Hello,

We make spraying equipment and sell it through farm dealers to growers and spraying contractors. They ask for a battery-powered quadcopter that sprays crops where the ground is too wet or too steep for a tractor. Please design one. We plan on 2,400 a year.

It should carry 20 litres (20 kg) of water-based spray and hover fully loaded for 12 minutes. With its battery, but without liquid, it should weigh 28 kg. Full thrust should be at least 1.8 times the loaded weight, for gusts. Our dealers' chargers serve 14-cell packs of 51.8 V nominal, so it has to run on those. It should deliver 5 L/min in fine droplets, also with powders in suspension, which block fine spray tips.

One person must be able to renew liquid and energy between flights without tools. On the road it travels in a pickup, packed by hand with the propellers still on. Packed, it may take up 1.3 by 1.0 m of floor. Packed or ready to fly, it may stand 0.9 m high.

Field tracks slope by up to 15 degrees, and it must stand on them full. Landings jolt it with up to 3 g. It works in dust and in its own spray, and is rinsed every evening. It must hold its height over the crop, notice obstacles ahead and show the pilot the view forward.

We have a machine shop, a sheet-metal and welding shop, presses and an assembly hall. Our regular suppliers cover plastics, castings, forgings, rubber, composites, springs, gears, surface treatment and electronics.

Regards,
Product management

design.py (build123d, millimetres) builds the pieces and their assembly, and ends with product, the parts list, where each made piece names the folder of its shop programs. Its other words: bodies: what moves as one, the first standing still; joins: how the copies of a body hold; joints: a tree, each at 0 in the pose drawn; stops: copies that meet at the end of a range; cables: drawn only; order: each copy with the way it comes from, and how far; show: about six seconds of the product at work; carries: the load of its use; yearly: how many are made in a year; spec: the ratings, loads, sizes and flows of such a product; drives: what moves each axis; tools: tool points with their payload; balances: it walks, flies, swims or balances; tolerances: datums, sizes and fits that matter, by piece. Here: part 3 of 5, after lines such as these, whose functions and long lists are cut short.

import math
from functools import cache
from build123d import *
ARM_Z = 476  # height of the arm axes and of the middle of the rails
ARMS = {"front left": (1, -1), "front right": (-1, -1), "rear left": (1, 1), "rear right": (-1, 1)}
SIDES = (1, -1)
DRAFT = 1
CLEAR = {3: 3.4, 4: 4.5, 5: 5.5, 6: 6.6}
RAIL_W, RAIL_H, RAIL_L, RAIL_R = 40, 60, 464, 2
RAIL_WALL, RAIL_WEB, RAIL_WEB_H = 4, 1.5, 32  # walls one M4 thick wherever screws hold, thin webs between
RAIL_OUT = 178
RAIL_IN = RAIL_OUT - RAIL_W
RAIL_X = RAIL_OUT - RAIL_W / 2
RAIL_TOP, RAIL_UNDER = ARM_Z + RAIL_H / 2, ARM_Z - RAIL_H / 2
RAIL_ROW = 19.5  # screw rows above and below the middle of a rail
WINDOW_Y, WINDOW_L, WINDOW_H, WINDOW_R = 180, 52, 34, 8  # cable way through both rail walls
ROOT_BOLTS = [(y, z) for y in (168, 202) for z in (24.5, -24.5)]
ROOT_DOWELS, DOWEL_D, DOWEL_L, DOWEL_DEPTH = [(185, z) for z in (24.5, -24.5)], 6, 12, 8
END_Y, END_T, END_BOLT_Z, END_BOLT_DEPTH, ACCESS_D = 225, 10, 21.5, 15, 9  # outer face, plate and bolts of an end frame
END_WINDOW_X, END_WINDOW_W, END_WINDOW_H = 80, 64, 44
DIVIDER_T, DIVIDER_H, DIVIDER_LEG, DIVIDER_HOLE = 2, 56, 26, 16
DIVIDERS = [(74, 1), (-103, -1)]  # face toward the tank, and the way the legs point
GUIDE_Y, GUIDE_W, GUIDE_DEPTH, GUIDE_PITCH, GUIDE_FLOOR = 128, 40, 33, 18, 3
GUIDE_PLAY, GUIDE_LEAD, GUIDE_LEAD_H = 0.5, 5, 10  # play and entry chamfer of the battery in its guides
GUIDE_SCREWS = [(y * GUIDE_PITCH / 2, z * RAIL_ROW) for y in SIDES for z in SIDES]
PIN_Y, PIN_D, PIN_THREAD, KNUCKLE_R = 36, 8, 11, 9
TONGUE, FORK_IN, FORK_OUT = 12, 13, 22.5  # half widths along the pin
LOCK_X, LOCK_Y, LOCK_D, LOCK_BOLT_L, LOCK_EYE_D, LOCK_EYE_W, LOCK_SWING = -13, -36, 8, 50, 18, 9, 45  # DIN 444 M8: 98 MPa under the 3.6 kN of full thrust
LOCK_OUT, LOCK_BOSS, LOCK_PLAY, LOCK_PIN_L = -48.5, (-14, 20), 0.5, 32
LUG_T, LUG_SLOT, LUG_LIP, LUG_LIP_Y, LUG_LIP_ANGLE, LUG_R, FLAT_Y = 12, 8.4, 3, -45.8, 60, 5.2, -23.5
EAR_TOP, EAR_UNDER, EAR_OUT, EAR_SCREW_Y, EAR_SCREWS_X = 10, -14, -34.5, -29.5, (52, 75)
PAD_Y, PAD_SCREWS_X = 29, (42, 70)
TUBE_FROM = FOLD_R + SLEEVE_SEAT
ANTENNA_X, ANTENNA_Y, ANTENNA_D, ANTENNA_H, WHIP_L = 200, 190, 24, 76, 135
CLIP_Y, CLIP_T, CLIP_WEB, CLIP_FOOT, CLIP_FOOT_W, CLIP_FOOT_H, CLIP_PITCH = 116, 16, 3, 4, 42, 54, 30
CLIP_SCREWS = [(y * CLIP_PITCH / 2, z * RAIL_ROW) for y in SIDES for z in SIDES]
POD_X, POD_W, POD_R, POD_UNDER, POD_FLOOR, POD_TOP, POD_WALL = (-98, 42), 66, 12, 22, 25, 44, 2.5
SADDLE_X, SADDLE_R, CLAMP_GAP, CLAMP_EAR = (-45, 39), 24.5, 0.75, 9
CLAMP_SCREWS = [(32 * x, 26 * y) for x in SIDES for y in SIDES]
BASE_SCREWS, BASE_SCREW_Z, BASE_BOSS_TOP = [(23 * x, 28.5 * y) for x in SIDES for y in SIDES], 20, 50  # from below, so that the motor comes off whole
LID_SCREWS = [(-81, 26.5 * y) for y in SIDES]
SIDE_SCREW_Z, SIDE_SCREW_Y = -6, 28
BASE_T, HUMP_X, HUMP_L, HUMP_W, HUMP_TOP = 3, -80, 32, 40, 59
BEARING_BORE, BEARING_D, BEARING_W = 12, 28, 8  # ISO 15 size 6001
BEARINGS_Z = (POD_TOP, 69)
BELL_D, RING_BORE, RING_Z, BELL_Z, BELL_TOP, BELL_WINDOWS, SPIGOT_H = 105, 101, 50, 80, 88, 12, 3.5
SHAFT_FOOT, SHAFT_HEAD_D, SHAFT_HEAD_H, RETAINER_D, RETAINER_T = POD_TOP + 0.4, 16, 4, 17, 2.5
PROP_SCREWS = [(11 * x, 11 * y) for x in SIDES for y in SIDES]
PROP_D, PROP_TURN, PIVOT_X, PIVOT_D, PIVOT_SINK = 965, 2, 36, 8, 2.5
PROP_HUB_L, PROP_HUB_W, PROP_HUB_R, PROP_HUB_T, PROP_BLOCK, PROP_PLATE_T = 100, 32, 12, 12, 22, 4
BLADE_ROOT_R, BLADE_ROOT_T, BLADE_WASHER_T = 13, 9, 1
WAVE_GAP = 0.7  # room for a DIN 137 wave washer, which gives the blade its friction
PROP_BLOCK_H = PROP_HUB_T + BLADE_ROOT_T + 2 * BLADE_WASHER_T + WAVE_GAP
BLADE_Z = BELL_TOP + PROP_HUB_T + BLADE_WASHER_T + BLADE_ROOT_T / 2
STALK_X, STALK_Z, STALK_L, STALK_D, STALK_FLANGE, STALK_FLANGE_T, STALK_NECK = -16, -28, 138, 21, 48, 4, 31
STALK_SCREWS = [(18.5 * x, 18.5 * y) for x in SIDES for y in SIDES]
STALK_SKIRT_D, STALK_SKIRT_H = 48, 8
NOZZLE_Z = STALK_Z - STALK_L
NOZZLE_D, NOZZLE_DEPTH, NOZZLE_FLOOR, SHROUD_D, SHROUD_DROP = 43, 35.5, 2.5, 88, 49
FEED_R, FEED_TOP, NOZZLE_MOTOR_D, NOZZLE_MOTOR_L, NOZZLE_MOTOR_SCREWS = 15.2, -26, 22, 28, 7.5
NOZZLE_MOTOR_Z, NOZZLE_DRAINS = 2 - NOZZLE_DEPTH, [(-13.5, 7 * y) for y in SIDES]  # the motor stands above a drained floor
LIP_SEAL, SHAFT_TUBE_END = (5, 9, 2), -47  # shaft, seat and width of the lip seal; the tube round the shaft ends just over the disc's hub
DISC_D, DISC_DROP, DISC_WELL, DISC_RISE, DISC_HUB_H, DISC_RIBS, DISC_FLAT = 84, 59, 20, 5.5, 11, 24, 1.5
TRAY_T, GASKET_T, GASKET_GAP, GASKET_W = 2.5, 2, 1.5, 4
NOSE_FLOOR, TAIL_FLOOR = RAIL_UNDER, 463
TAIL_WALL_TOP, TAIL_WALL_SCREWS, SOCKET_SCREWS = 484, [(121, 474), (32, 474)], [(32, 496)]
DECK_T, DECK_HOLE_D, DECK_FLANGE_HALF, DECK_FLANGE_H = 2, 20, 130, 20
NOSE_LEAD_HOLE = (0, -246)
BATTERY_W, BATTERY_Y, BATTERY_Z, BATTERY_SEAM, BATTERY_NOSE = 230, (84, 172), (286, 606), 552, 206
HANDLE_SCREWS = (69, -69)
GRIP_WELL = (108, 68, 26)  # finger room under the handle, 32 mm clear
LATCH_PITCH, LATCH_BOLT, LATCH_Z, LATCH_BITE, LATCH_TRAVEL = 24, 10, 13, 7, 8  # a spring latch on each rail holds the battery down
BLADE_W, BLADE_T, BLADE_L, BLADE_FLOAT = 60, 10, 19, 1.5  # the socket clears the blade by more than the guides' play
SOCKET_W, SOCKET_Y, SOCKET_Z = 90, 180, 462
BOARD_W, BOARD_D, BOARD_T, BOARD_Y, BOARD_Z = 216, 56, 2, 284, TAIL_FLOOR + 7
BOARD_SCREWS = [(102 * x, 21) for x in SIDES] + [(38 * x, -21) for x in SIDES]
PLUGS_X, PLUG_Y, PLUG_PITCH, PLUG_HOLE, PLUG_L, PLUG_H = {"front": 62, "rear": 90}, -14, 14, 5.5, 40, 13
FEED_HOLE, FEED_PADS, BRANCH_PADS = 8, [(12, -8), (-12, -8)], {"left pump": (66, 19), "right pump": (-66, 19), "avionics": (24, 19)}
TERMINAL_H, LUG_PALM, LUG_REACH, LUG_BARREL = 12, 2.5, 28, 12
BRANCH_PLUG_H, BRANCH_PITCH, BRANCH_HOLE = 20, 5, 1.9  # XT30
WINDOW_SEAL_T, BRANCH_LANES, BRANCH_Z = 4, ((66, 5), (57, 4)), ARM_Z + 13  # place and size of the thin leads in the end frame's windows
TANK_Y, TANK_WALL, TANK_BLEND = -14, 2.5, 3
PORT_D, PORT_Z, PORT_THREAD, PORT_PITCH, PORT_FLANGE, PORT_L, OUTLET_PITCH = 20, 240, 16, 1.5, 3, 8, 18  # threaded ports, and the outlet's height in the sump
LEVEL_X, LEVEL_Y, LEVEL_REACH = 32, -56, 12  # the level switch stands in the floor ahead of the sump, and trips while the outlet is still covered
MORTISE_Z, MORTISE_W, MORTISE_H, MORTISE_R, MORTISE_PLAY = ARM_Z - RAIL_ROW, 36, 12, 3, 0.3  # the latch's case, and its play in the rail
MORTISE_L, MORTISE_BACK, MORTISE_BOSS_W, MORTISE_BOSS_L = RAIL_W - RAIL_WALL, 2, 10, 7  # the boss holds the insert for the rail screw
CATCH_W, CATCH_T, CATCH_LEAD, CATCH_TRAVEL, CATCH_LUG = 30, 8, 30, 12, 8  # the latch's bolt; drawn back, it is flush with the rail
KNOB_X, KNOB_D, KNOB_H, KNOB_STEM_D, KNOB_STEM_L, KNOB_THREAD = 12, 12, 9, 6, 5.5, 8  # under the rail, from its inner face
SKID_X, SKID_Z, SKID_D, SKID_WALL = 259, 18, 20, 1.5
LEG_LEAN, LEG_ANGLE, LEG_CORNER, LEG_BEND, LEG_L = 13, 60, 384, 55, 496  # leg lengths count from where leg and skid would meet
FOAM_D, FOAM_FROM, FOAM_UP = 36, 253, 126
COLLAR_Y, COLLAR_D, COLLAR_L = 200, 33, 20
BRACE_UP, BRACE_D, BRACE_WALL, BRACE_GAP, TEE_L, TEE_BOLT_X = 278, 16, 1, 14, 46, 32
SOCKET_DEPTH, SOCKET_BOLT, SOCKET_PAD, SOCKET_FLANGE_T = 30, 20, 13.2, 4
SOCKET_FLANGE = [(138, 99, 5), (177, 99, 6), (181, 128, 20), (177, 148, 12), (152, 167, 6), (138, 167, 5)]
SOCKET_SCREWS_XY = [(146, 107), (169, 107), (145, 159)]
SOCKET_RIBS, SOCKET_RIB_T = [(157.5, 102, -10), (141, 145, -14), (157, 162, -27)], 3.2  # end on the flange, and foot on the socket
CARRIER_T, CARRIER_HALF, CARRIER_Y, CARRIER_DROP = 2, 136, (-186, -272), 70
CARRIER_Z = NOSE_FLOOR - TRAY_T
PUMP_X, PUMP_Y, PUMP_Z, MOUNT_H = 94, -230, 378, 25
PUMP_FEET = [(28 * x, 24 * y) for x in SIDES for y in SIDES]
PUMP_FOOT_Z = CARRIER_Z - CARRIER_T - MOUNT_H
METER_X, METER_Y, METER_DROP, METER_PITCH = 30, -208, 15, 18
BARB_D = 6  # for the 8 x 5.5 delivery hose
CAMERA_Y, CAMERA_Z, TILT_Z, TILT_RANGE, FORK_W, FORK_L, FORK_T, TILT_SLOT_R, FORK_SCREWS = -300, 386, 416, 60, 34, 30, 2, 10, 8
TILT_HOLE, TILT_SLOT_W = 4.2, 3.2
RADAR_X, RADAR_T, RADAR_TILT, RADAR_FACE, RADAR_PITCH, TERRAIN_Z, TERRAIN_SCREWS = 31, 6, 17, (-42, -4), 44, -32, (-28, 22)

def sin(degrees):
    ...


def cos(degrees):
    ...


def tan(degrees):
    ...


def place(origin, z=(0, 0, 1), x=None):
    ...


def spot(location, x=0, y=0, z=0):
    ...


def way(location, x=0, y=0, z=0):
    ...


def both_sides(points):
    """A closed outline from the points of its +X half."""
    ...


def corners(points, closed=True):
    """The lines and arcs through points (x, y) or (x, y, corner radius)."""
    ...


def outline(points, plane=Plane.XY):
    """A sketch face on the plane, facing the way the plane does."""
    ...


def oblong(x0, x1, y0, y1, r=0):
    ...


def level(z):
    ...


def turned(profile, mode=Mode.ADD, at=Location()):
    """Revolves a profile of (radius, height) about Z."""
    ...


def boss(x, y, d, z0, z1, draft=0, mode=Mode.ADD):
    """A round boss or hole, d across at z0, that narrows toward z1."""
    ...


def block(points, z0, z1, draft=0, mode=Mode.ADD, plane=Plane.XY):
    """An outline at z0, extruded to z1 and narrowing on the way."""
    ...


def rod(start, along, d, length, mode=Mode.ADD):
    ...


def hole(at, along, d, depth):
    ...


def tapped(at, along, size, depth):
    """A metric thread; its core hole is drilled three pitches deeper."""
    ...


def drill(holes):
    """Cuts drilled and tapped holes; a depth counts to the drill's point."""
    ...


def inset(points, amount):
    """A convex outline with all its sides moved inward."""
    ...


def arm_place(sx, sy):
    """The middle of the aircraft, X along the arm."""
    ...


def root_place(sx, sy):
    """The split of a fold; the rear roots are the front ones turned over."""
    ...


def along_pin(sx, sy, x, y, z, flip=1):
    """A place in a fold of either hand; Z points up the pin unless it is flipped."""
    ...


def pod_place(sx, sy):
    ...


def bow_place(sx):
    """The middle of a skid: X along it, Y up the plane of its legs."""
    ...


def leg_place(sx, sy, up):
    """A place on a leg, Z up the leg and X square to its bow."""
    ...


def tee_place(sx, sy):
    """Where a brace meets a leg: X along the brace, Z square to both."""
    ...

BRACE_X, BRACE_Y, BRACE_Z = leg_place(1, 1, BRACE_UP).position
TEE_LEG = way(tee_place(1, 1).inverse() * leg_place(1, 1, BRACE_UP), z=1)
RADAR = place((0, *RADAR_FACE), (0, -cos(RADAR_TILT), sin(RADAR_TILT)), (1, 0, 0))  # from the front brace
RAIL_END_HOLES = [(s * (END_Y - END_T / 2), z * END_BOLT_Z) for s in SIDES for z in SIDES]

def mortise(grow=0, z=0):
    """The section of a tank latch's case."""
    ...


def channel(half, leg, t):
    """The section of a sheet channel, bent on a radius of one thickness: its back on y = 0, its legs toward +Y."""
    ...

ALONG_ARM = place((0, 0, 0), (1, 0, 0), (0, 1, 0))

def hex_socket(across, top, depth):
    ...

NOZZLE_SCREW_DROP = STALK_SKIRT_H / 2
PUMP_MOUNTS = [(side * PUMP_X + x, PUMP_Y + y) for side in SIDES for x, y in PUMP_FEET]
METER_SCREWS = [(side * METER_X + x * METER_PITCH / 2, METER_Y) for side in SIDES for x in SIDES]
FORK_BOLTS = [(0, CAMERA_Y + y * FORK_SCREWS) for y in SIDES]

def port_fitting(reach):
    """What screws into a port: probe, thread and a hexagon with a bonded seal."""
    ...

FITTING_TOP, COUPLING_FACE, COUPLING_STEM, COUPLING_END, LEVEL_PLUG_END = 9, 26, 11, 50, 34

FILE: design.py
def make_outlet_strainer():
    """Screw-in strainer with the socket of a quick coupling, whose valve shuts when the hose is pulled; mesh and valve are left out"""
    r = COUPLING_STEM / 2
    with BuildPart() as outlet:
        port_fitting(45)
        boss(0, 0, 19, FITTING_TOP, COUPLING_FACE)
        block(oblong(-13, -8, -5, 5, 1.5), COUPLING_FACE - 8, COUPLING_FACE - 1)  # release button
        turned([(0, -43), (4.25, -43), (4.25, 12), (r, 12), (r, 17), (r + 0.6, 17), (r + 0.6, 21), (r, 21), (r, COUPLING_FACE), (0, COUPLING_FACE)], Mode.SUBTRACT)
        block(oblong(-8, 8, -2.5, 2.5), -41, -12, mode=Mode.SUBTRACT)
    return outlet.part


def make_hose_coupling():
    """Valved plug of the quick coupling, with a barb for each pump's hose"""
    r, head = COUPLING_STEM / 2, COUPLING_FACE + 11
    with BuildPart() as plug:
        turned([(0, 13), (r - 0.5, 13), (r, 14), (r, 18), (r + 0.5, 21), (r, 21), (r, COUPLING_FACE), (0, COUPLING_FACE)])
        block(oblong(-16, 16, -8, 8, 7), COUPLING_FACE, head)
        boss(0, 0, 8, 13, head - 2, mode=Mode.SUBTRACT)
        rod((-OUTLET_PITCH / 2, 0, head - 5.5), (1, 0, 0), 6.5, OUTLET_PITCH, Mode.SUBTRACT)
        for side in SIDES:
            boss(side * OUTLET_PITCH / 2, 0, 10, head, COUPLING_END)
            boss(side * OUTLET_PITCH / 2, 0, 7.5, COUPLING_FACE + 2, COUPLING_END, mode=Mode.SUBTRACT)
    return plug.part


def make_level_switch():
    with BuildPart() as switch:
        port_fitting(LEVEL_REACH)
        boss(0, 0, 8, FITTING_TOP, FITTING_TOP + 8)
    return switch.part


def make_level_plug():
    with BuildPart() as plug:
        turned([(4, FITTING_TOP), (5.5, FITTING_TOP), (5.5, FITTING_TOP + 10), (4.5, FITTING_TOP + 11), (3, LEVEL_PLUG_END), (0, LEVEL_PLUG_END), (0, FITTING_TOP + 9), (4, FITTING_TOP + 9)])
    return plug.part


def make_tank_latch_case():
    """Case of a mortise latch; X points toward the tank from the rail's inner face. The spring and the detent of the rest position are left out"""
    wide, high, lug = CATCH_W / 2 + 0.1, CATCH_T / 2 + 0.1, CATCH_LUG / 2
    with BuildPart() as case:
        block(mortise(), 0, -MORTISE_L, plane=Plane.YZ)
        chamfer(case.edges().group_by(Axis.X)[0], 0.5)
        block(oblong(MORTISE_BACK - MORTISE_L, 0, -wide, wide), -high, high, mode=Mode.SUBTRACT)
        block(oblong(MORTISE_BACK - MORTISE_L, MORTISE_BOSS_L - MORTISE_L, -MORTISE_BOSS_W / 2, MORTISE_BOSS_W / 2), -high, high)
        block(oblong(-KNOB_X - CATCH_TRAVEL - lug, lug - KNOB_X, -lug - 0.1, lug + 0.1), -high, -MORTISE_H, mode=Mode.SUBTRACT)
        rod((-MORTISE_L, 0, 0), (1, 0, 0), 4, MORTISE_BOSS_L, Mode.SUBTRACT)
    return case.part


def make_tank_latch_bolt():
    """The tank's heel pushes the bevel back; the level underside holds the ledge down. The tail is forked round the case's boss."""
    tail, half, lug = MORTISE_BACK + CATCH_TRAVEL - MORTISE_L, CATCH_T / 2, CATCH_LUG / 2
    with BuildPart() as bolt:
        block([(tail, -half), (CATCH_TRAVEL, -half), (CATCH_TRAVEL, 1 - half), (CATCH_TRAVEL - (CATCH_T - 1) * tan(CATCH_LEAD), half), (tail, half)], -CATCH_W / 2, CATCH_W / 2, plane=Plane.XZ)
        block(oblong(tail, tail + MORTISE_BOSS_L - MORTISE_BACK, -MORTISE_BOSS_W / 2 - 0.5, MORTISE_BOSS_W / 2 + 0.5), -half, half, mode=Mode.SUBTRACT)
        block(oblong(-KNOB_X - lug, lug - KNOB_X, -lug, lug), -half, -MORTISE_H / 2)
        boss(-KNOB_X, 0, 4, -MORTISE_H / 2, half, mode=Mode.SUBTRACT)
    return bolt.part


def make_tank_latch_knob():
    """Screws into the bolt through the rail's underside, and draws it back; the origin lies on its shoulder."""
    top = KNOB_STEM_L + KNOB_H
    with BuildPart() as knob:
        turned([(0, -KNOB_THREAD), (1.5, -KNOB_THREAD), (2, 0.5 - KNOB_THREAD), (2, 0), (KNOB_STEM_D / 2, 0), (KNOB_STEM_D / 2, KNOB_STEM_L), (KNOB_D / 2, KNOB_STEM_L, 1), (KNOB_D / 2, top, 1), (0, top)])
        hex_socket(3, top, 3)
    return knob.part


# ---------------------------------------------------------------- Landing gear
def on_leg(side, up):
    return side * (LEG_CORNER - up * cos(LEG_ANGLE)), up * sin(LEG_ANGLE)


def swept(points, outer, bore):
    with BuildPart() as tube:
        path = Wire(corners(points, closed=False))
        with BuildSketch(Plane(path @ 0, z_dir=path % 0)):
            Circle(outer / 2)
            Circle(bore / 2, mode=Mode.SUBTRACT)
        sweep(path=path)
    return tube.part


def through_leg(location, along, d):
    """A cross hole in the left bow, at a place of the aircraft."""
    local = bow_place(1).inverse() * location
    return hole(local.position - way(local, *along) * (SKID_D / 2), way(local, *along), d, SKID_D + 3)


BOW_HOLES = [through_leg(tee_place(1, sy), (0, 0, 1), 3.2) for sy in SIDES] + [through_leg(leg_place(1, sy, LEG_L - SOCKET_BOLT), (1, 0, 0), 4.2) for sy in SIDES]


def make_landing_bow():
    """Two legs and the skid between them, bent from one tube."""
    with BuildPart() as bow:
        add(swept([on_leg(-1, LEG_L), (-LEG_CORNER, 0, LEG_BEND), (LEG_CORNER, 0, LEG_BEND), on_leg(1, LEG_L)], SKID_D, SKID_D - 2 * SKID_WALL))
        drill(BOW_HOLES)
    return bow.part


def make_foot_sleeve():
    return swept([(FOAM_FROM, 0), (LEG_CORNER, 0, LEG_BEND), on_leg(1, FOAM_UP)], FOAM_D, SKID_D - 0.6)


def make_skid_collar():
    with BuildPart() as collar:
        turned([(SKID_D / 2 - 0.2, -COLLAR_L / 2), (COLLAR_D / 2, -COLLAR_L / 2, 2), (COLLAR_D / 2, COLLAR_L / 2, 2), (SKID_D / 2 - 0.2, COLLAR_L / 2)])
    return collar.part


BRACE_HALF = BRACE_X - BRACE_GAP


def brace_holes():
    holes = []
    for sx in SIDES:
        along = way(tee_place(sx, 1), z=1)
        holes.append(hole(Vector(sx * (BRACE_X - TEE_BOLT_X), 0, 0) - along * (BRACE_D / 2), along, 3.2, BRACE_D + 3))
    return holes


def make_brace():
    with BuildPart() as brace:
        turned(oblong(BRACE_D / 2 - BRACE_WALL, BRACE_D / 2, -BRACE_HALF, BRACE_HALF), at=ALONG_ARM)
        drill(brace_holes())
    return brace.part


TEE_RING, TEE_WALL, TEE_GAP = 13, 2.6, 0.3
TEE_PADS = [(x, 12.8) for x in (0, TEE_BOLT_X)]


def make_tee_half_a():
    """One shell of the tee that joins a brace to a leg; a bolt passes through each tube."""
    with BuildPart() as tee:
        leg, ring_r, arm_r = place((0, 0, 0), TEE_LEG), SKID_D / 2 + TEE_WALL, BRACE_D / 2 + TEE_WALL
        turned([(0, -TEE_RING), (ring_r, 0.3 - TEE_RING), (ring_r, TEE_RING - 0.3), (0, TEE_RING)], at=leg)
        turned([(0, 0), (arm_r, 0), (arm_r, TEE_L - 0.3), (0, TEE_L)], at=ALONG_ARM)
        for x, h in TEE_PADS:
            boss(x, 0, 9, 0, h, 3)
        turned(oblong(0, SKID_D / 2, -30, 30), Mode.SUBTRACT, leg)
        turned(oblong(0, BRACE_D / 2, 0, 60), Mode.SUBTRACT, ALONG_ARM)
        for x, h in TEE_PADS:
            boss(x, 0, CLEAR[3] + 0.1, h, 0, DRAFT, Mode.SUBTRACT)
        split(bisect_by=level(TEE_GAP))
    return tee.part


def make_tee_half_b():
    return mirror(make_tee_half_a(), Plane.XY)


UNDER_RAIL = leg_place(1, 1, LEG_L).inverse() * Pos(0, 0, RAIL_UNDER)  # the rail's underside, seen from the top of the rear left leg
SOCKET_HOLES = [hole(spot(UNDER_RAIL, x, y), way(UNDER_RAIL, z=-1), CLEAR[4], SOCKET_FLANGE_T + 2) for x, y in SOCKET_SCREWS_XY] + [hole((-SOCKET_PAD, 0, -SOCKET_BOLT), (1, 0, 0), 4.2, 2 * SOCKET_PAD + 3)]


def make_leg_socket_a(raw=False):
    """Rear left and front right: Z runs up the leg, and the ribbed flange lies on a slant under the rail."""
    with BuildPart() as socket:
        boss(0, 0, 25.2, -SOCKET_DEPTH, 25, -0.6)
        pad = SOCKET_PAD + (25 + SOCKET_BOLT - 4) * tan(0.6)
        block(oblong(-pad, pad, -5, 5, 1.5), 25, -SOCKET_DEPTH, 0.6)
        for x, y, foot in SOCKET_RIBS:
            tip = spot(UNDER_RAIL, x, y, -SOCKET_FLANGE_T / 2)
            toward, reach = Rot(0, 0, math.degrees(math.atan2(tip.Y, tip.X))), math.hypot(tip.X, tip.Y)
            with BuildPart():
                block(oblong(10, reach + 1, -SOCKET_RIB_T / 2, SOCKET_RIB_T / 2), 25, -SOCKET_DEPTH, 0.6, plane=Plane(toward))
                block([(11, 25), (reach, 25), (reach, tip.Z), (11, foot)], -5, 5, mode=Mode.INTERSECT, plane=Plane(toward * Plane.XZ.location))
        split(bisect_by=Plane(UNDER_RAIL), keep=Keep.BOTTOM)
        top = outline(SOCKET_FLANGE, Plane(UNDER_RAIL))
        under = outline([(*p, q[2]) for p, q in zip(inset(SOCKET_FLANGE, 0.15), SOCKET_FLANGE)], Plane(Pos(0, 0, -SOCKET_FLANGE_T / way(UNDER_RAIL, z=1).Z) * UNDER_RAIL))
        loft([under, top])
        boss(0, 0, SKID_D + 0.1, 0, -SOCKET_DEPTH, -0.6, Mode.SUBTRACT)
        boss(0, 0, SKID_D - 1.6, 0, 30, -DRAFT, Mode.SUBTRACT)
        if not raw:
            drill(SOCKET_HOLES)
    return socket.part


def make_leg_socket_b(raw=False):
    return mirror(make_leg_socket_a(raw), Plane.XZ)


# ---------------------------------------------------------------- Under the nose
CARRIER_HOLES = [(*p, CLEAR[4]) for p in PUMP_MOUNTS] + [(*p, CLEAR[3]) for p in METER_SCREWS] + [(*NOSE_LEAD_HOLE, 22)]
CARRIER_CHEEK = [(CARRIER_Y[0], 0), (CARRIER_Y[0], -14), (CARRIER_Y[1] + 22, -CARRIER_DROP, 5), (CARRIER_Y[1], -CARRIER_DROP, 5), (CARRIER_Y[1], 0)]

CARRIER_WINDOW = [(CARRIER_Y[0] - 24, -19, 3), (CARRIER_Y[1] + 17, -CARRIER_DROP + 12, 3), (CARRIER_Y[1] + 9, -CARRIER_DROP + 12, 3), (CARRIER_Y[1] + 9, -19, 3)]


def make_pump_carrier():
    """Plate under the nose tray whose cheeks guard the pumps."""
    with BuildPart() as carrier:
        block([(x, -y, *r) for x, y, *r in channel(CARRIER_HALF, CARRIER_DROP, CARRIER_T)], -CARRIER_Y[0], -CARRIER_Y[1], plane=Plane.XZ)
        block(CARRIER_CHEEK, -200, 200, mode=Mode.INTERSECT, plane=Plane.YZ)
        block(CARRIER_WINDOW, -200, 200, mode=Mode.SUBTRACT, plane=Plane.YZ)
        for x, y, d in CARRIER_HOLES:
            boss(x, y, d, 0, -CARRIER_T, mode=Mode.SUBTRACT)
    return carrier.part


FORK_DROP = CARRIER_Z - TILT_Z
FORK_LEG = FORK_DROP + FORK_L / 2
FORK_CHEEK = [(FORK_L / 2, 0), (FORK_L / 2, -FORK_LEG, FORK_L / 2), (-FORK_L / 2, -FORK_LEG, FORK_L / 2), (-FORK_L / 2, 0)]


def tilt_slot():
    """The arc in which the camera's clamp screw runs."""
    with BuildSketch() as slot:
        SlotArc(Edge.make_circle(TILT_SLOT_R, Plane((0, -FORK_DROP, 0)), 90, 90 + TILT_RANGE), TILT_SLOT_W)
    return slot.sketch


def make_camera_fork():
    with BuildPart() as fork:
        block([(x, -y, *r) for x, y, *r in channel(FORK_W / 2, FORK_LEG, FORK_T)], -FORK_L / 2, FORK_L / 2, plane=Plane.XZ)
        block(FORK_CHEEK, -30, 30, mode=Mode.INTERSECT, plane=Plane.YZ)
        rod((-30, 0, -FORK_DROP), (1, 0, 0), TILT_HOLE, 60, Mode.SUBTRACT)
        extrude(Plane.YZ.location * tilt_slot(), 30, both=True, mode=Mode.SUBTRACT)
        for _, y in FORK_BOLTS:
            boss(0, y - CAMERA_Y, CLEAR[4], 0, -FORK_T, mode=Mode.SUBTRACT)
    return fork.part


def on_radar(up):
    return tuple(spot(RADAR, 0, up))[1:]


CHEEK_SLIT, CHEEK_SCREW_X, CHEEK_EAR = 1.5, 15, 7
CHEEK_OUTLINE = [(*on_radar(RADAR_PITCH / 2 + 6), 2), (*on_radar((TERRAIN_Z - RADAR_FACE[1]) / cos(RADAR_TILT)), 2), (28, TERRAIN_Z, 2), (28, TERRAIN_Z + 14, 3), (21, -10, 3), (21, CHEEK_EAR, 2), (11, CHEEK_EAR, 1), (5, 14, 6)]
CHEEK_HOLES = [tapped((*on_radar(side * RADAR_PITCH / 2 + 2), RADAR_T / 2), (cos(RADAR_TILT), -sin(RADAR_TILT), 0), 3, 8) for side in SIDES] + [tapped((x, TERRAIN_Z, RADAR_T / 2), (0, 1, 0), 3, 8) for x in TERRAIN_SCREWS] + [
    hole((CHEEK_SCREW_X, CHEEK_EAR, RADAR_T / 2), (0, -1, 0), CLEAR[3], CHEEK_EAR + 0.5), tapped((CHEEK_SCREW_X, -CHEEK_SLIT / 2, RADAR_T / 2), (0, -1, 0), 3, 8)]
CHEEK_WINDOW = [(-15, 6, 3), (-26, 8, 3), (-33, -17, 3), (-15, -17, 3)]


def make_radar_cheek():
    """Slit clamp on the front brace; the two radars are screwed to its edges."""
    with BuildPart() as cheek:
        block(CHEEK_OUTLINE, 0, RADAR_T)
        block(CHEEK_WINDOW, 0, RADAR_T, mode=Mode.SUBTRACT)
        boss(0, 0, BRACE_D, 0, RADAR_T, mode=Mode.SUBTRACT)
        block(oblong(0, 30, -CHEEK_SLIT / 2, CHEEK_SLIT / 2), 0, RADAR_T, mode=Mode.SUBTRACT)
        drill(CHEEK_HOLES)
    return cheek.part


BOARD_PLAN = oblong(-BOARD_W / 2, BOARD_W / 2, -BOARD_D / 2, BOARD_D / 2, 3)


def make_distribution_board():
    with BuildPart() as board:
        block(BOARD_PLAN, 0, BOARD_T)
        for x, y in BOARD_SCREWS:
            boss(x, y, 3.2, 0, BOARD_T, mode=Mode.SUBTRACT)
        for x in (sx * plug + side * PLUG_PITCH / 2 for plug in PLUGS_X.values() for sx in SIDES for side in SIDES):
            boss(x, PLUG_Y, PLUG_HOLE, 0, BOARD_T, mode=Mode.SUBTRACT)
        for pad in FEED_PADS:
            boss(*pad, FEED_HOLE, 0, BOARD_T, mode=Mode.SUBTRACT)
        for x, y in BRANCH_PADS.values():
            for side in SIDES:
                boss(x + side * BRANCH_PITCH / 2, y, BRANCH_HOLE, 0, BOARD_T, mode=Mode.SUBTRACT)
    return board.part


# ---------------------------------------------------------------- Bought units
BLADE_Y = SOCKET_Y + 12


def blade_plan(grow=0):
    return oblong(-BLADE_W / 2 - grow, BLADE_W / 2 + grow, BLADE_Y - BLADE_T / 2 - grow, BLADE_Y + BLADE_T / 2 + grow, 2 + grow)


def make_battery():
    """Cased 14-cell pack: grooved sides with a pocket for each latch, a lid, and a nose that plugs down onto the socket."""
    half, (y0, y1), (z0, z1) = BATTERY_W / 2, BATTERY_Y, BATTERY_Z
    with BuildPart() as battery:
        block(oblong(-half, half, y0, y1, 8), z0, BATTERY_SEAM)
        block(both_sides([(half - 10, y0 - 1), (half + 2, y0 + 11), (half + 2, y1 - 11), (half - 10, y1 + 1)]), BATTERY_SEAM, z1, 2)
        chamfer(battery.edges().group_by(Axis.Z)[-1], 4)
        block(both_sides([(71, y1 - 4), (71, BATTERY_NOSE - 20), (50, BATTERY_NOSE)]), BATTERY_SEAM, z1 - 10, 3)
        block(blade_plan(), BATTERY_SEAM, BATTERY_SEAM - BLADE_L + 3)
        block(blade_plan(), BATTERY_SEAM - BLADE_L + 3, BATTERY_SEAM - BLADE_L, 25)
        block(oblong(-GRIP_WELL[0] / 2, GRIP_WELL[0] / 2, GUIDE_Y - GRIP_WELL[1] / 2, GUIDE_Y + GRIP_WELL[1] / 2, 10), z1, z1 - GRIP_WELL[2], 3, Mode.SUBTRACT)
        block(oblong(-17, 17, y1 + 12, y1 + 20, 3), z1 - 11, z1 - 9, mode=Mode.SUBTRACT)
        for side in SIDES:
            floor, wide = RAIL_IN - GUIDE_DEPTH - GUIDE_PLAY, GUIDE_W / 2 + GUIDE_PLAY
            block(oblong(side * floor, side * (half + 1), GUIDE_Y - wide, GUIDE_Y + wide), z0, RAIL_TOP - 0.2, mode=Mode.SUBTRACT)
            loft([outline(oblong(side * (floor - flare), side * (half + 1), GUIDE_Y - wide - flare, GUIDE_Y + wide + flare), level(z)) for flare, z in ((GUIDE_LEAD, z0), (0, z0 + GUIDE_LEAD_H))], mode=Mode.SUBTRACT)
            pocket = LATCH_BOLT / 2 + GUIDE_PLAY
            block(oblong(side * (half - LATCH_BITE - 1), side * (half + 1), GUIDE_Y - pocket - 1, GUIDE_Y + pocket + 1), RAIL_TOP + LATCH_Z - pocket, RAIL_TOP + LATCH_Z + pocket, mode=Mode.SUBTRACT)
            for y in (y0 + 20, y1 - 20):
                rod((side * (half + 2), y, BATTERY_SEAM + 20), (-side, 0, 0), 5, 3, Mode.SUBTRACT)
            for x in (27, 62):
                rod((side * x, BATTERY_NOSE - 2.5 - max(x - 50, 0) * 1.1, 572), (0, 1, 0), 5, 8, Mode.SUBTRACT)
        for x in HANDLE_SCREWS:
            boss(x, GUIDE_Y, 4, z1, z1 - 10, mode=Mode.SUBTRACT)
    return battery.part


def make_battery_handle():
    top = BATTERY_Z[1]
    with BuildPart() as handle:
        block(both_sides([(84, top), (80, top + 14, 5), (56, top + 14, 3), (52, top + 12)]), -GUIDE_Y - 11, -GUIDE_Y + 11, plane=Plane.XZ)
        block(oblong(-58, 58, top - 1, top + 6, 2), -GUIDE_Y - 12, -GUIDE_Y + 12, mode=Mode.SUBTRACT, plane=Plane.XZ)
        for x in HANDLE_SCREWS:
            boss(x, GUIDE_Y, CLEAR[4], top, top + 20, mode=Mode.SUBTRACT)
            boss(x, GUIDE_Y, 8, top + 8, top + 20, mode=Mode.SUBTRACT)
    return handle.part


LATCH_TIP, LATCH_THUMB, LATCH_BASE = RAIL_X - BATTERY_W / 2 + LATCH_BITE, (20, 26), 3


def make_latch_case():
    """Case of a spring latch; X points toward the battery, and the spring inside is left out."""
    half = LATCH_BOLT / 2 + 0.1
    with BuildPart() as case:
        block(oblong(-9, 9, -LATCH_PITCH / 2 - 6, LATCH_PITCH / 2 + 6, 4), 0, LATCH_BASE)
        block(oblong(-9, LATCH_TIP - LATCH_BITE - 2, -7.5, 7.5, 1.5), 0, LATCH_Z + 8)
        block(oblong(-half, half, LATCH_Z - half, LATCH_Z + half), -6, LATCH_TIP, mode=Mode.SUBTRACT, plane=Plane.YZ)
        block(oblong(LATCH_THUMB[0] - LATCH_TRAVEL, LATCH_THUMB[1], -3.1, 3.1), LATCH_Z, LATCH_Z + 9, mode=Mode.SUBTRACT)
        for side in SIDES:
            boss(0, side * LATCH_PITCH / 2, CLEAR[4], 0, LATCH_BASE, mode=Mode.SUBTRACT)
    return case.part


def make_latch_bolt():
    """The battery's shoulder pushes the bevel back; the thumb piece draws the bolt."""
    low, high = LATCH_Z - LATCH_BOLT / 2, LATCH_Z + LATCH_BOLT / 2
    with BuildPart() as bolt:
        block([(8, low), (LATCH_TIP, low), (LATCH_TIP, low + 0.5), (LATCH_TIP - LATCH_TRAVEL, high), (8, high)], -LATCH_BOLT / 2, LATCH_BOLT / 2, plane=Plane.XZ)
        block(oblong(*LATCH_THUMB, -3, 3), high, high + 4)
        block(oblong(*LATCH_THUMB, -10, 10, 2), high + 3.5, high + 17)
    return bolt.part


SOCKET_TAPS = [(side * x, z) for side in SIDES for x, z in TAIL_WALL_SCREWS[1:] + SOCKET_SCREWS]


def make_battery_socket():
    """Only its sprung contacts touch the blade: the guides locate the battery and carry it."""
    top, floor = BATTERY_SEAM - 1, BATTERY_SEAM - BLADE_L - 1
    with BuildPart() as socket:
        block(oblong(-SOCKET_W / 2, SOCKET_W / 2, SOCKET_Y, END_Y - END_T, 4), SOCKET_Z, top)
        block(blade_plan(BLADE_FLOAT), top, floor, mode=Mode.SUBTRACT)
        block(blade_plan(BLADE_FLOAT + 1.5), top, top - 2, 37, Mode.SUBTRACT)
        for side in SIDES:
            face, wall = BLADE_Y + side * BLADE_T / 2, BLADE_Y + side * (BLADE_T / 2 + BLADE_FLOAT)
            for x in (-24, 4):
                block([(wall, top - 2), (face, top - 6), (face, floor + 4), (wall, floor)], x, x + 20, plane=Plane.YZ)
        for x, z in SOCKET_TAPS:
            rod((x, END_Y - END_T, z), (0, -1, 0), 4, 12, Mode.SUBTRACT)
    return socket.part


def make_arm_plug():
    """A mated pair with 7 mm bullets, keyed by its bevelled side; the origin lies between its solder pins."""
    half = PLUG_PITCH - 1
    with BuildPart() as plug:
        block([(-half, 0), (half - 3, 0), (half, 3), (half, PLUG_H - 3), (half - 3, PLUG_H), (-half, PLUG_H)], -5, PLUG_L - 5, plane=Plane.XZ)
    return plug.part


def make_branch_plug():
    """A mated XT30 pair, upright"""
    with BuildPart() as plug:
        block([(-5.1, -2.6, 2.5), (5.1, -2.6), (5.1, 2.6), (-5.1, 2.6, 2.5)], 0, BRANCH_PLUG_H)
    return plug.part


def make_feed_terminal():
    """Two solder-in M6 posts with a barrier between them"""
    (x, y), _ = FEED_PADS
    with BuildPart() as terminal:
        block(oblong(-x - 8, x + 8, y - 8, y + 8, 2), 0, TERMINAL_H)
        block(oblong(-1.5, 1.5, y - 8, y + 8), TERMINAL_H, TERMINAL_H + 10)
        for pad in FEED_PADS:
            boss(*pad, 6, TERMINAL_H, 1, mode=Mode.SUBTRACT)
    return terminal.part


def make_feed_lug():
    """Ring lug on a lead of the battery socket"""
    with BuildPart() as lug:
        block([(-7.5, -14), (7.5, -14), (7.5, 7.5, 7), (-7.5, 7.5, 7)], 0, LUG_PALM)
        rod((0, -10, LUG_BARREL / 2), (0, -1, 0), LUG_BARREL, LUG_REACH - 10)
        boss(0, 0, 6.4, 0, LUG_PALM, mode=Mode.SUBTRACT)
    return lug.part


def housing(width, length, height, r=4):
    """A cased module that stands on z = 0."""
    with BuildPart() as case:
        block(oblong(-width / 2, width / 2, -length / 2, length / 2, r), 0, height)
        chamfer(case.edges().group_by(Axis.Z)[-1], 1.5)
    return case.part


# On the deck: place and size of each module
MODULES = {"Flight controller": ((0, -176), (54, 72, 20)), "Power module": ((112, -186), (38, 54, 16)), "CAN hub": ((-112, -186), (40, 62, 16)), "Radio": ((0, -266), (70, 36, 14))}
# Where each lead's keyed plug ends: across and along the aircraft, and above the deck
MODULE_PLUGS = {"Flight controller": [(side * 27, y, z) for side in SIDES for y, z in ((-184, 8), (-178, 8), (-169, 14), (-173, 10), (-196, 14), (-204, 8))] + [(12, -212, 12), (-18, -212, 10)],
                "Power module": [(93, -166, 8), (93, -204, 8), (102, -213, 4), (112, -213, 8), (122, -213, 8)], "CAN hub": [(-92, -166, 8), (-92, -204, 8), (-102, -217, 4), (-112, -217, 8), (-122, -217, 8)],
                "Radio": [(35, -262, 8), (-35, -262, 8), (35, -270, 8), (35, -278, 8), (-18, -248, 10)]}
GNSS_Y, GNSS_H = -228, 64


def module(name):
    """A sealed case with a plugged socket for each lead"""
    (x0, y0), (width, length, height) = MODULES[name]
    with BuildPart() as unit:
        add(housing(width - 6, length - 6, height, 2))
        for x, y, z in MODULE_PLUGS[name]:
            at = Vector(x - x0, y - y0, z)
            rod(at, Vector(-at.X, 0, 0) if abs(at.X) == width / 2 else Vector(0, -at.Y, 0), 5, 6)
    return unit.part


def make_gnss():
    """Satellite receiver and compass on a stand under the hump"""
    with BuildPart() as receiver:
        turned([(0, 0), (12, 0), (12, 3), (4, 5), (4, GNSS_H), (30, GNSS_H), (30, GNSS_H + 14, 6), (0, GNSS_H + 14)])
    return receiver.part


def make_rtk_antenna():
    with BuildPart() as antenna:
        turned([(0, -9), (3, -9), (3, 0), (10, 0), (10, 3), (14, 5), (14, 20), (ANTENNA_D / 2, 28), (ANTENNA_D / 2 - 0.5, ANTENNA_H, 2), (0, ANTENNA_H)])
    return antenna.part


def make_whip_antenna():
    with BuildPart() as whip:
        turned([(0, -9), (3, -9), (3, 0), (5.5, 0), (5.5, 30), (4.5, 34), (3, WHIP_L, 2), (0, WHIP_L)])
    return whip.part


PUMP_HEAD_Y, PUMP_PORT, PUMP_OUTLET, PUMP_ELBOW = -42, 36, 33, 18
PUMP_UP = PUMP_FOOT_Z - PUMP_Z
ALONG_Y = place((0, 0, 0), (0, 1, 0))


def make_pump():
    """Brushless diaphragm pump: finned motor behind, head in front with its inlet elbow below, its outlet above and a valve plug on either side."""
    with BuildPart() as pump:
        turned([(0, 37), (22, 37, 3), (22, -26), (0, -26)], at=ALONG_Y)
        for y in (-12, -2, 8):
            turned(oblong(20, 25, y, y + 4), at=ALONG_Y)
        block(oblong(-27, 27, -27, 27, 10), 30, 52, plane=Plane.XZ)
        block(oblong(-22, 22, -22, 22, 8), 24, 31, plane=Plane.XZ)
        block(oblong(-17, 17, -17, 17, 8), 52, 62, 8, plane=Plane.XZ)
        block(oblong(-14, 14, -26, 28, 3), 15, PUMP_UP - 2)
        block(oblong(-35, 35, -30, 30, 6), PUMP_UP - 3, PUMP_UP)
        rod((-PUMP_PORT, PUMP_HEAD_Y, 0), (1, 0, 0), 10, 2 * PUMP_PORT)
        rod((0, PUMP_HEAD_Y, 0), (0, 0, -1), 13, PUMP_PORT + 6)
        rod((0, PUMP_HEAD_Y, -PUMP_PORT), (0, 1, 0), 10, PUMP_ELBOW)
        rod((0, PUMP_HEAD_Y, 0), (0, 0, 1), BARB_D, PUMP_OUTLET)
        turned([(0, 38), (3.05, 38), (3.05, 28), (12.5, 28), (12.5, -14), (3.05, -14), (3.05, -24), (9, -24), (9, -36), (0, -36)], Mode.SUBTRACT, ALONG_Y)
        for x, y in PUMP_FEET:
            boss(x, y, CLEAR[4], PUMP_UP - 3, PUMP_UP, mode=Mode.SUBTRACT)
    return pump.part


def make_pump_rotor():
    """Rotor with the eccentric that works the diaphragm"""
    with BuildPart() as rotor:
        turned([(0, 36), (3, 36), (3, 27.9), (12, 27.9), (12, -13.9), (3, -13.9), (3, -27), (0, -27)], at=ALONG_Y)
        rod((1.5, -26, 0), (0, -1, 0), 13, 8)
    return rotor.part


def make_rubber_mount():
    with BuildPart() as mount:
        turned([(0, 10), (2, 10), (2, 0), (6, 0), (6, -3), (4.8, -MOUNT_H / 2), (6, 3 - MOUNT_H), (6, -MOUNT_H), (2, -MOUNT_H), (2, 7 - MOUNT_H), (0, 7 - MOUNT_H)])
    return mount.part


METER_HALF = 27


def make_flow_meter():
    with BuildPart() as meter:
        block(oblong(-14, 14, -16, 16, 8), 0, -26)
        rod((0, -METER_HALF, -METER_DROP), (0, 1, 0), BARB_D, 2 * METER_HALF)
        for side in SIDES:
            boss(side * METER_PITCH / 2, 0, 3, 0, -7, mode=Mode.SUBTRACT)
    return meter.part


TEE_UP, TEE_DOWN, TEE_OUT, TEE_SPREAD, ELBOW_REACH = 22, 16, 14, 7, 17
METER_Z = CARRIER_Z - CARRIER_T - METER_DROP


def make_hose_tee():
    """Bulkhead tee: an 8 mm stem below, and two push-in ports along X that let go of the arms' 6 mm hoses"""
    with BuildPart() as tee:
        turned([(0, -TEE_DOWN), (3.5, -TEE_DOWN), (4, 1 - TEE_DOWN), (4, -9), (6, -9), (6, 0), (9, 0), (9, 3), (6, 3), (6, TEE_UP), (0, TEE_UP)])
        block(oblong(-13, 13, TEE_UP - 6, TEE_UP + 6, 5.5), -7, TEE_OUT - 2, plane=Plane.YZ)
        for side in SIDES:
            rod((TEE_OUT - 2, side * TEE_SPREAD, TEE_UP), (1, 0, 0), 10, 2)
    return tee.part


def make_tee_elbow():
    """Push-in elbow on the tee's stem, with a barb toward the flow meter"""
    drop = METER_Z - NOSE_FLOOR
    with BuildPart() as elbow:
        turned([(0, drop - 5), (6.5, drop - 5, 3), (6.5, -9), (3.97, -9), (3.97, -TEE_DOWN), (0, -TEE_DOWN)])
        rod((0, 0, drop), (0, -1, 0), BARB_D, ELBOW_REACH)
    return elbow.part


def make_bulkhead_nut():
    with BuildPart() as ring_nut:
        with BuildSketch():
            RegularPolygon(8, 6, major_radius=False)
            Circle(6, mode=Mode.SUBTRACT)
        extrude(amount=5)
    return ring_nut.part


def make_grommet():
    with BuildPart() as grommet:
        turned([(5.5, 2), (10, 2), (10, 0), (8, 0), (8, -TRAY_T), (8.8, -TRAY_T), (7.6, -TRAY_T - 2), (5.5, -TRAY_T - 2)])
    return grommet.part


CAMERA_DROP, CAMERA_LUG = TILT_Z - CAMERA_Z, FORK_W / 2 - FORK_T
LENS_D = 14
LENS_SEATS = [place((x, -13 - proud, -CAMERA_DROP), (0, -1, 0)) for x, proud in ((-36, 1), (36, 1), (0, 7))]


def make_camera():
    """Camera between two lamps, on a lug; the origin lies on the tilt axis."""
    with BuildPart() as camera:
        block(oblong(-54, 54, -CAMERA_DROP - 14.5, -CAMERA_DROP + 14.5, 14), -13, 13, plane=Plane.XZ)
        block(oblong(-14, 14, -CAMERA_DROP, 14, 12), -CAMERA_LUG, CAMERA_LUG, plane=Plane.YZ)
        for seat in LENS_SEATS:
            turned([(0, 0), (LENS_D / 2 + 0.05, 0), (LENS_D / 2 + 0.05, 1), (LENS_D / 2 + 2.5, 1), (LENS_D / 2 + 2.5, -8), (0, -8)], at=seat)
        rod((-20, 0, 0), (1, 0, 0), 4.1, 40, Mode.SUBTRACT)
        rod((CAMERA_LUG, 0, TILT_SLOT_R), (-1, 0, 0), 3, 9, Mode.SUBTRACT)
    return camera.part


def make_lens():
    with BuildPart() as lens:
        turned([(0, 0), (LENS_D / 2, 0), (LENS_D / 2, 0.8), (3, 1.8, 12), (0, 1.8)])
    return lens.part


OBSTACLE_SCREWS = [(x * RADAR_X, y * RADAR_PITCH / 2 + 2) for x in SIDES for y in SIDES]
TERRAIN_Y = sum(TERRAIN_SCREWS) / 2
TERRAIN_HOLES = [(x * RADAR_X, y - TERRAIN_Y) for x in SIDES for y in TERRAIN_SCREWS]
RADAR_BODY, RADAR_SINK = 14, 4


def radar(width, length, height, holes, shift=0):
    with BuildPart() as case:
        with Locations((0, shift)):
            add(housing(width, length, height, 3))
        for x, y in holes:
            boss(x, y, CLEAR[3], 0, height, mode=Mode.SUBTRACT)
            boss(x, y, 6.2, RADAR_SINK, height, mode=Mode.SUBTRACT)
    return case.part


def screw(kind, d, length):
    """ISO 4762 cap screws, ISO 7380 button heads and pan-head tapping screws; the origin lies under the head."""
    with BuildPart() as piece:
        r = d / 2
        if kind == "ISO4762":
            head = {3: 2.75, 4: 3.5, 5: 4.25, 6: 5}[d]
            crown = [(head, 0), (head, 0.9 * d), (head - 0.08 * d, d), (0, d)]
        elif kind == "ISO7380":
            crown = [(0.95 * d, 0), (0.95 * d, 0.08 * d), (0.86 * d, 0.22 * d), (0.39 * d, 0.55 * d), (0, 0.55 * d)]
        else:
            crown = [(0.945 * d, 0), (0.945 * d, 0.48 * d), (0.63 * d, 0.83 * d), (0, 0.83 * d)]
        point = [(0.1 * d, -length), (r, 0.8 * d - length)] if kind == "TAPPING" else [(0.385 * d, -length), (r, 0.12 * d - length)]
        turned([(0, -length), *point, (r, 0), *crown])
        hex_socket(0.8 * d if kind == "ISO4762" else 0.6 * d, crown[-1][1], 0.55 * crown[-1][1])
    return piece.part


def nut(d, dome=False):
    """ISO 10511 nylon-insert nuts and the DIN 1587 dome nut."""
    across, flats, height = {3: (5.5, 2.4, 4), 4: (7, 3.2, 5), 6: (10, 5.2, 7)}[d]
    with BuildPart() as piece:
        with BuildSketch():
            RegularPolygon(across / 2, 6, major_radius=False)
        extrude(amount=flats)
        turned([(0, flats), (0.47 * across, flats), *([(0.47 * across, 2 * d, 0.45 * across), (0, 2 * d)] if dome else [(0.4 * across, height), (0, height)])])
        boss(0, 0, d, 0, 4.8 if dome else height, mode=Mode.SUBTRACT)
    return piece.part


def make_shaft_seal():
    """Springless lip seal, packed with grease; the lip points down, toward the spray."""
    bore, outer, width = LIP_SEAL[0] / 2, LIP_SEAL[1] / 2 + 0.05, LIP_SEAL[2]
    with BuildPart() as seal:
        turned([(outer, 0), (outer, width), (bore + 0.5, width), (bore - 0.05, 0.5), (bore + 0.4, 0.3), (bore + 0.9, 1.2), (outer - 0.7, 1.2), (outer - 0.7, 0)])
    return seal.part


# ---------------------------------------------------------------- Where each copy stands
UP, DOWN, FLIP = (0, 0, 1), (0, 0, -1), Rot(180, 0, 0)
CORNERS = list(ARMS.values())
PODS, HANDS = [pod_place(*c) for c in CORNERS], [sx for sx, _ in CORNERS]
NOZZLES = [pod * Pos(STALK_X, 0, NOZZLE_Z) for pod in PODS]
PROPS = [pod * Rot(0, 0, 90 - PROP_TURN) for pod in PODS]
PIVOTS = [[prop * Rot(0, 0, turn) * Pos(PIVOT_X, 0, 0) for turn in (0, 180)] for prop in PROPS]
SPIN = [-sx * sy for sx, sy in CORNERS]  # diagonal rotors turn the same way, so that their torques cancel; 1 is anticlockwise from above
CLIPS = [Pos(sx * RAIL_OUT, -sy * CLIP_Y, ARM_Z) * Rot(0, 0, 90 - 90 * sx) * Rot(90 + 90 * sy, 0, 0) for sx, sy in CORNERS]
GUIDES = [place((sx * RAIL_IN, GUIDE_Y, ARM_Z), (-sx, 0, 0), (0, 1, 0)) for sx in SIDES]
LATCHES = [Pos(sx * RAIL_X, GUIDE_Y, RAIL_TOP) * Rot(0, 0, 90 + 90 * sx) for sx in SIDES]
TANK_LATCHES = [Pos(sx * RAIL_IN, 0, MORTISE_Z) * Rot(0, 0, 90 + 90 * sx) for sx in SIDES]
LEG_TOPS, TEES = [leg_place(*c, LEG_L) for c in CORNERS], [tee_place(*c) for c in CORNERS]
TANK, BOARD, CAMERA, FRONT_BRACE = Pos(0, TANK_Y, 0), Pos(0, BOARD_Y, BOARD_Z), Pos(0, CAMERA_Y, TILT_Z), Pos(0, -BRACE_Y, BRACE_Z)
CHEEKS = [FRONT_BRACE * place((sx * RADAR_X - RADAR_T / 2, 0, 0), (1, 0, 0), (0, 1, 0)) for sx in SIDES]
TERRAIN = FRONT_BRACE * Pos(0, TERRAIN_Y, TERRAIN_Z) * FLIP
DECK_TOP, PLATE_TOP = RAIL_TOP + DECK_T, BELL_TOP + PROP_BLOCK_H + PROP_PLATE_T


def on_pods(points, turn=Location(), pods=PODS):
    return [pod * Pos(*p) * turn for pod in pods for p in points]


def facing(location, point, direction):
    return location * place(point, direction)


PLACES = {
    "Side rail": [Pos(sx * RAIL_X, 0, ARM_Z) * Rot(0, 0, 90 - 90 * sx) for sx in SIDES],
    "End frame": [Pos(0, sy * END_Y, ARM_Z) * Rot(0, 0, 90 + 90 * sy) for sy in (-1, 1)],
    **{f"{name} {hand}": [root_place(*c) for c in CORNERS if c[0] == sx] for name in ("Arm root", "Arm sleeve") for hand, sx in (("left", 1), ("right", -1))},
    "Frame bolt": [place((sx * (RAIL_IN + RAIL_WALL), y, ARM_Z + z), (sx, 0, 0)) for sx in SIDES for y, z in RAIL_END_HOLES],
    "Root bolt": [place((sx * RAIL_IN, sy * y, ARM_Z + z), (-sx, 0, 0)) for sx, sy in CORNERS for y, z in ROOT_BOLTS],
    "Root dowel": [place((sx * (RAIL_OUT + DOWEL_DEPTH), sy * y, ARM_Z + z), (-sx, 0, 0)) for sx, sy in CORNERS for y, z in ROOT_DOWELS],
    "Rail screw": [place((sx * RAIL_OUT, 0, MORTISE_Z), (sx, 0, 0)) for sx in SIDES],
    **{name: TANK_LATCHES for name in ("Tank latch case", "Tank latch bolt")},
    "Tank latch knob": on_pods([(-KNOB_X, 0, -MORTISE_H / 2)], FLIP, TANK_LATCHES),
    "Window edging": [place((sx * (RAIL_X + side * RAIL_W / 2), sy * WINDOW_Y, ARM_Z), (sx * side, 0, 0), (0, 1, 0)) for sx, sy in CORNERS for side in SIDES],
    "Window seal": [place((sx * END_WINDOW_X, END_Y - WINDOW_SEAL_T * (sx < 0), ARM_Z), (0, -sx, 0), (sx, 0, 0)) for sx in SIDES],
    **{name: LATCHES for name in ("Latch case", "Latch bolt")},
    "Latch screw": on_pods([(0, side * LATCH_PITCH / 2, LATCH_BASE) for side in SIDES], pods=LATCHES),
    "Divider": [Pos(0, y, ARM_Z) * Rot(0, 0, 90 - 90 * toward) for y, toward in DIVIDERS],
    "Divider screw": [place((sx * (RAIL_IN - DIVIDER_T), y + toward * DIVIDER_HOLE, ARM_Z + z * RAIL_ROW), (-sx, 0, 0)) for y, toward in DIVIDERS for sx in SIDES for z in SIDES],
    "Battery guide": GUIDES,
    "Guide screw": on_pods([(*p, GUIDE_FLOOR) for p in GUIDE_SCREWS], pods=GUIDES),
    "Stowage clip": CLIPS,
    "Clip screw": on_pods([(CLIP_FOOT + 0.02, *p) for p in CLIP_SCREWS], Rot(0, 90, 0), CLIPS),
    "Hinge bush": [along_pin(*c, 0, PIN_Y, side * TONGUE, side) for c in CORNERS for side in SIDES],
    "Hinge pin": [along_pin(*c, 0, PIN_Y, FORK_OUT) for c in CORNERS],
    "Hinge nut": [along_pin(*c, 0, PIN_Y, -FORK_OUT, -1) for c in CORNERS],
    "Lock bolt": [along_pin(*c, LOCK_X, LOCK_Y, 0) for c in CORNERS],
    "Lock nut": [along_pin(*c, LUG_T, LOCK_Y, 0) * ALONG_ARM for c in CORNERS],
    "Lock pin": [along_pin(*c, LOCK_X, LOCK_Y, -LOCK_PIN_L / 2) for c in CORNERS],
    "Sleeve clamp screw": [root_place(sx, sy) * Pos(x, sx * EAR_SCREW_Y, EAR_TOP) for sx, sy in CORNERS for x in EAR_SCREWS_X],
    "Sleeve locating screw": [facing(root_place(sx, sy), (x, sx * PAD_Y, 0), (0, sx, 0)) for sx, sy in CORNERS for x in PAD_SCREWS_X],
    "Arm tube": [arm_place(*c) * Pos(TUBE_FROM, 0, 0) for c in CORNERS],
    **{name: PODS for name in ("Motor mount", "Clamp cap", "Motor base", "Speed controller", "Stator", "Phase plug", "Arm lamp", "Lead bush", "Slot bush")},
    **{name: PROPS for name in ("Magnet ring", "Bell", "Motor shaft")},
    "Clamp screw": on_pods([(*p, -CLAMP_EAR) for p in CLAMP_SCREWS], FLIP),
    "Cap locating screw": [facing(pod, (STALK_X, side * SIDE_SCREW_Y, SIDE_SCREW_Z), (0, side, 0)) for pod in PODS for side in SIDES],
    "Base screw": on_pods([(*p, BASE_SCREW_Z) for p in BASE_SCREWS], FLIP),
    "Lid screw": on_pods([(*p, POD_TOP + BASE_T) for p in LID_SCREWS]),
    **{name: on_pods([(0, 0, z) for z in BEARINGS_Z]) for name in ("Bearing outer ring", "Bearing inner ring")},
    **{name: on_pods([(0, 0, BEARINGS_Z[0] + BEARING_W)]) for name in ("Outer spacer", "Inner spacer")},
    "Retainer": on_pods([(0, 0, POD_TOP - RETAINER_T)]),
    "Retainer screw": on_pods([(0, 0, POD_TOP - RETAINER_T)], FLIP),
    "Prop hub": on_pods([(0, 0, BELL_TOP)], pods=PROPS),
    "Prop plate": on_pods([(0, 0, PLATE_TOP - PROP_PLATE_T)], pods=PROPS),
    "Prop screw": on_pods([(*p, PLATE_TOP) for p in PROP_SCREWS], pods=PROPS),
    "Blade bolt": on_pods([(0, 0, PLATE_TOP)], pods=sum(PIVOTS, [])),
    "Blade washer": on_pods([(0, 0, BLADE_Z - BLADE_ROOT_T / 2 - BLADE_WASHER_T), (0, 0, BLADE_Z + BLADE_ROOT_T / 2)], pods=sum(PIVOTS, [])),
    "Wave washer": on_pods([(0, 0, BELL_TOP + PROP_BLOCK_H - WAVE_GAP)], pods=sum(PIVOTS, [])),
    "Blade CCW": [pivot * Pos(0, 0, BLADE_Z) for pair, spin in zip(PIVOTS, SPIN) if spin > 0 for pivot in pair],
    "Blade CW": [pivot * Pos(0, 0, BLADE_Z) for pair, spin in zip(PIVOTS, SPIN) if spin < 0 for pivot in pair],
    "Stalk": on_pods([(STALK_X, 0, STALK_Z)]),

    "Stalk screw": on_pods([(STALK_X + x, y, STALK_Z - STALK_FLANGE_T + 0.26 * (x == y)) for x, y in STALK_SCREWS], FLIP),
    "Nozzle housing": NOZZLES,
    "Nozzle screw": [facing(nozzle, (0, side * STALK_SKIRT_D / 2, -NOZZLE_SCREW_DROP), (0, side, 0)) for nozzle in NOZZLES for side in SIDES],
    **{name: on_pods([(0, 0, NOZZLE_MOTOR_Z)], pods=NOZZLES) for name in ("Nozzle motor", "Nozzle rotor")},
    "Nozzle motor screw": on_pods([(0, side * NOZZLE_MOTOR_SCREWS, -NOZZLE_DEPTH - NOZZLE_FLOOR) for side in SIDES], FLIP, NOZZLES),
    "Shaft seal": on_pods([(0, 0, NOZZLE_MOTOR_Z - LIP_SEAL[2])], pods=NOZZLES),
    "Check valve": on_pods([(FEED_R, 0, FEED_TOP)], pods=NOZZLES),
    "Spray disc": on_pods([(0, 0, -DISC_DROP)], pods=NOZZLES),
    "Disc nut": on_pods([(0, 0, -DISC_DROP)], FLIP, NOZZLES),
    "Landing bow": [bow_place(sx) for sx in SIDES],
    "Foot sleeve": [bow_place(sx) * Rot(0, turn, 0) for sx in SIDES for turn in (0, 180)],
    "Skid collar": [bow_place(sx) * Pos(side * COLLAR_Y, 0, 0) * ALONG_ARM for sx in SIDES for side in SIDES],
    "Brace": [FRONT_BRACE * Rot(0, 0, 180), Pos(0, BRACE_Y, BRACE_Z)],
    **{name: TEES for name in ("Tee half A", "Tee half B")},
    "Tee bolt": on_pods([(x, 0, h) for x, h in TEE_PADS], pods=TEES),
    "Tee nut": on_pods([(x, 0, -h) for x, h in TEE_PADS], FLIP, TEES),
    "Leg socket A": [top for top, spin in zip(LEG_TOPS, SPIN) if spin < 0],
    "Leg socket B": [top for top, spin in zip(LEG_TOPS, SPIN) if spin > 0],
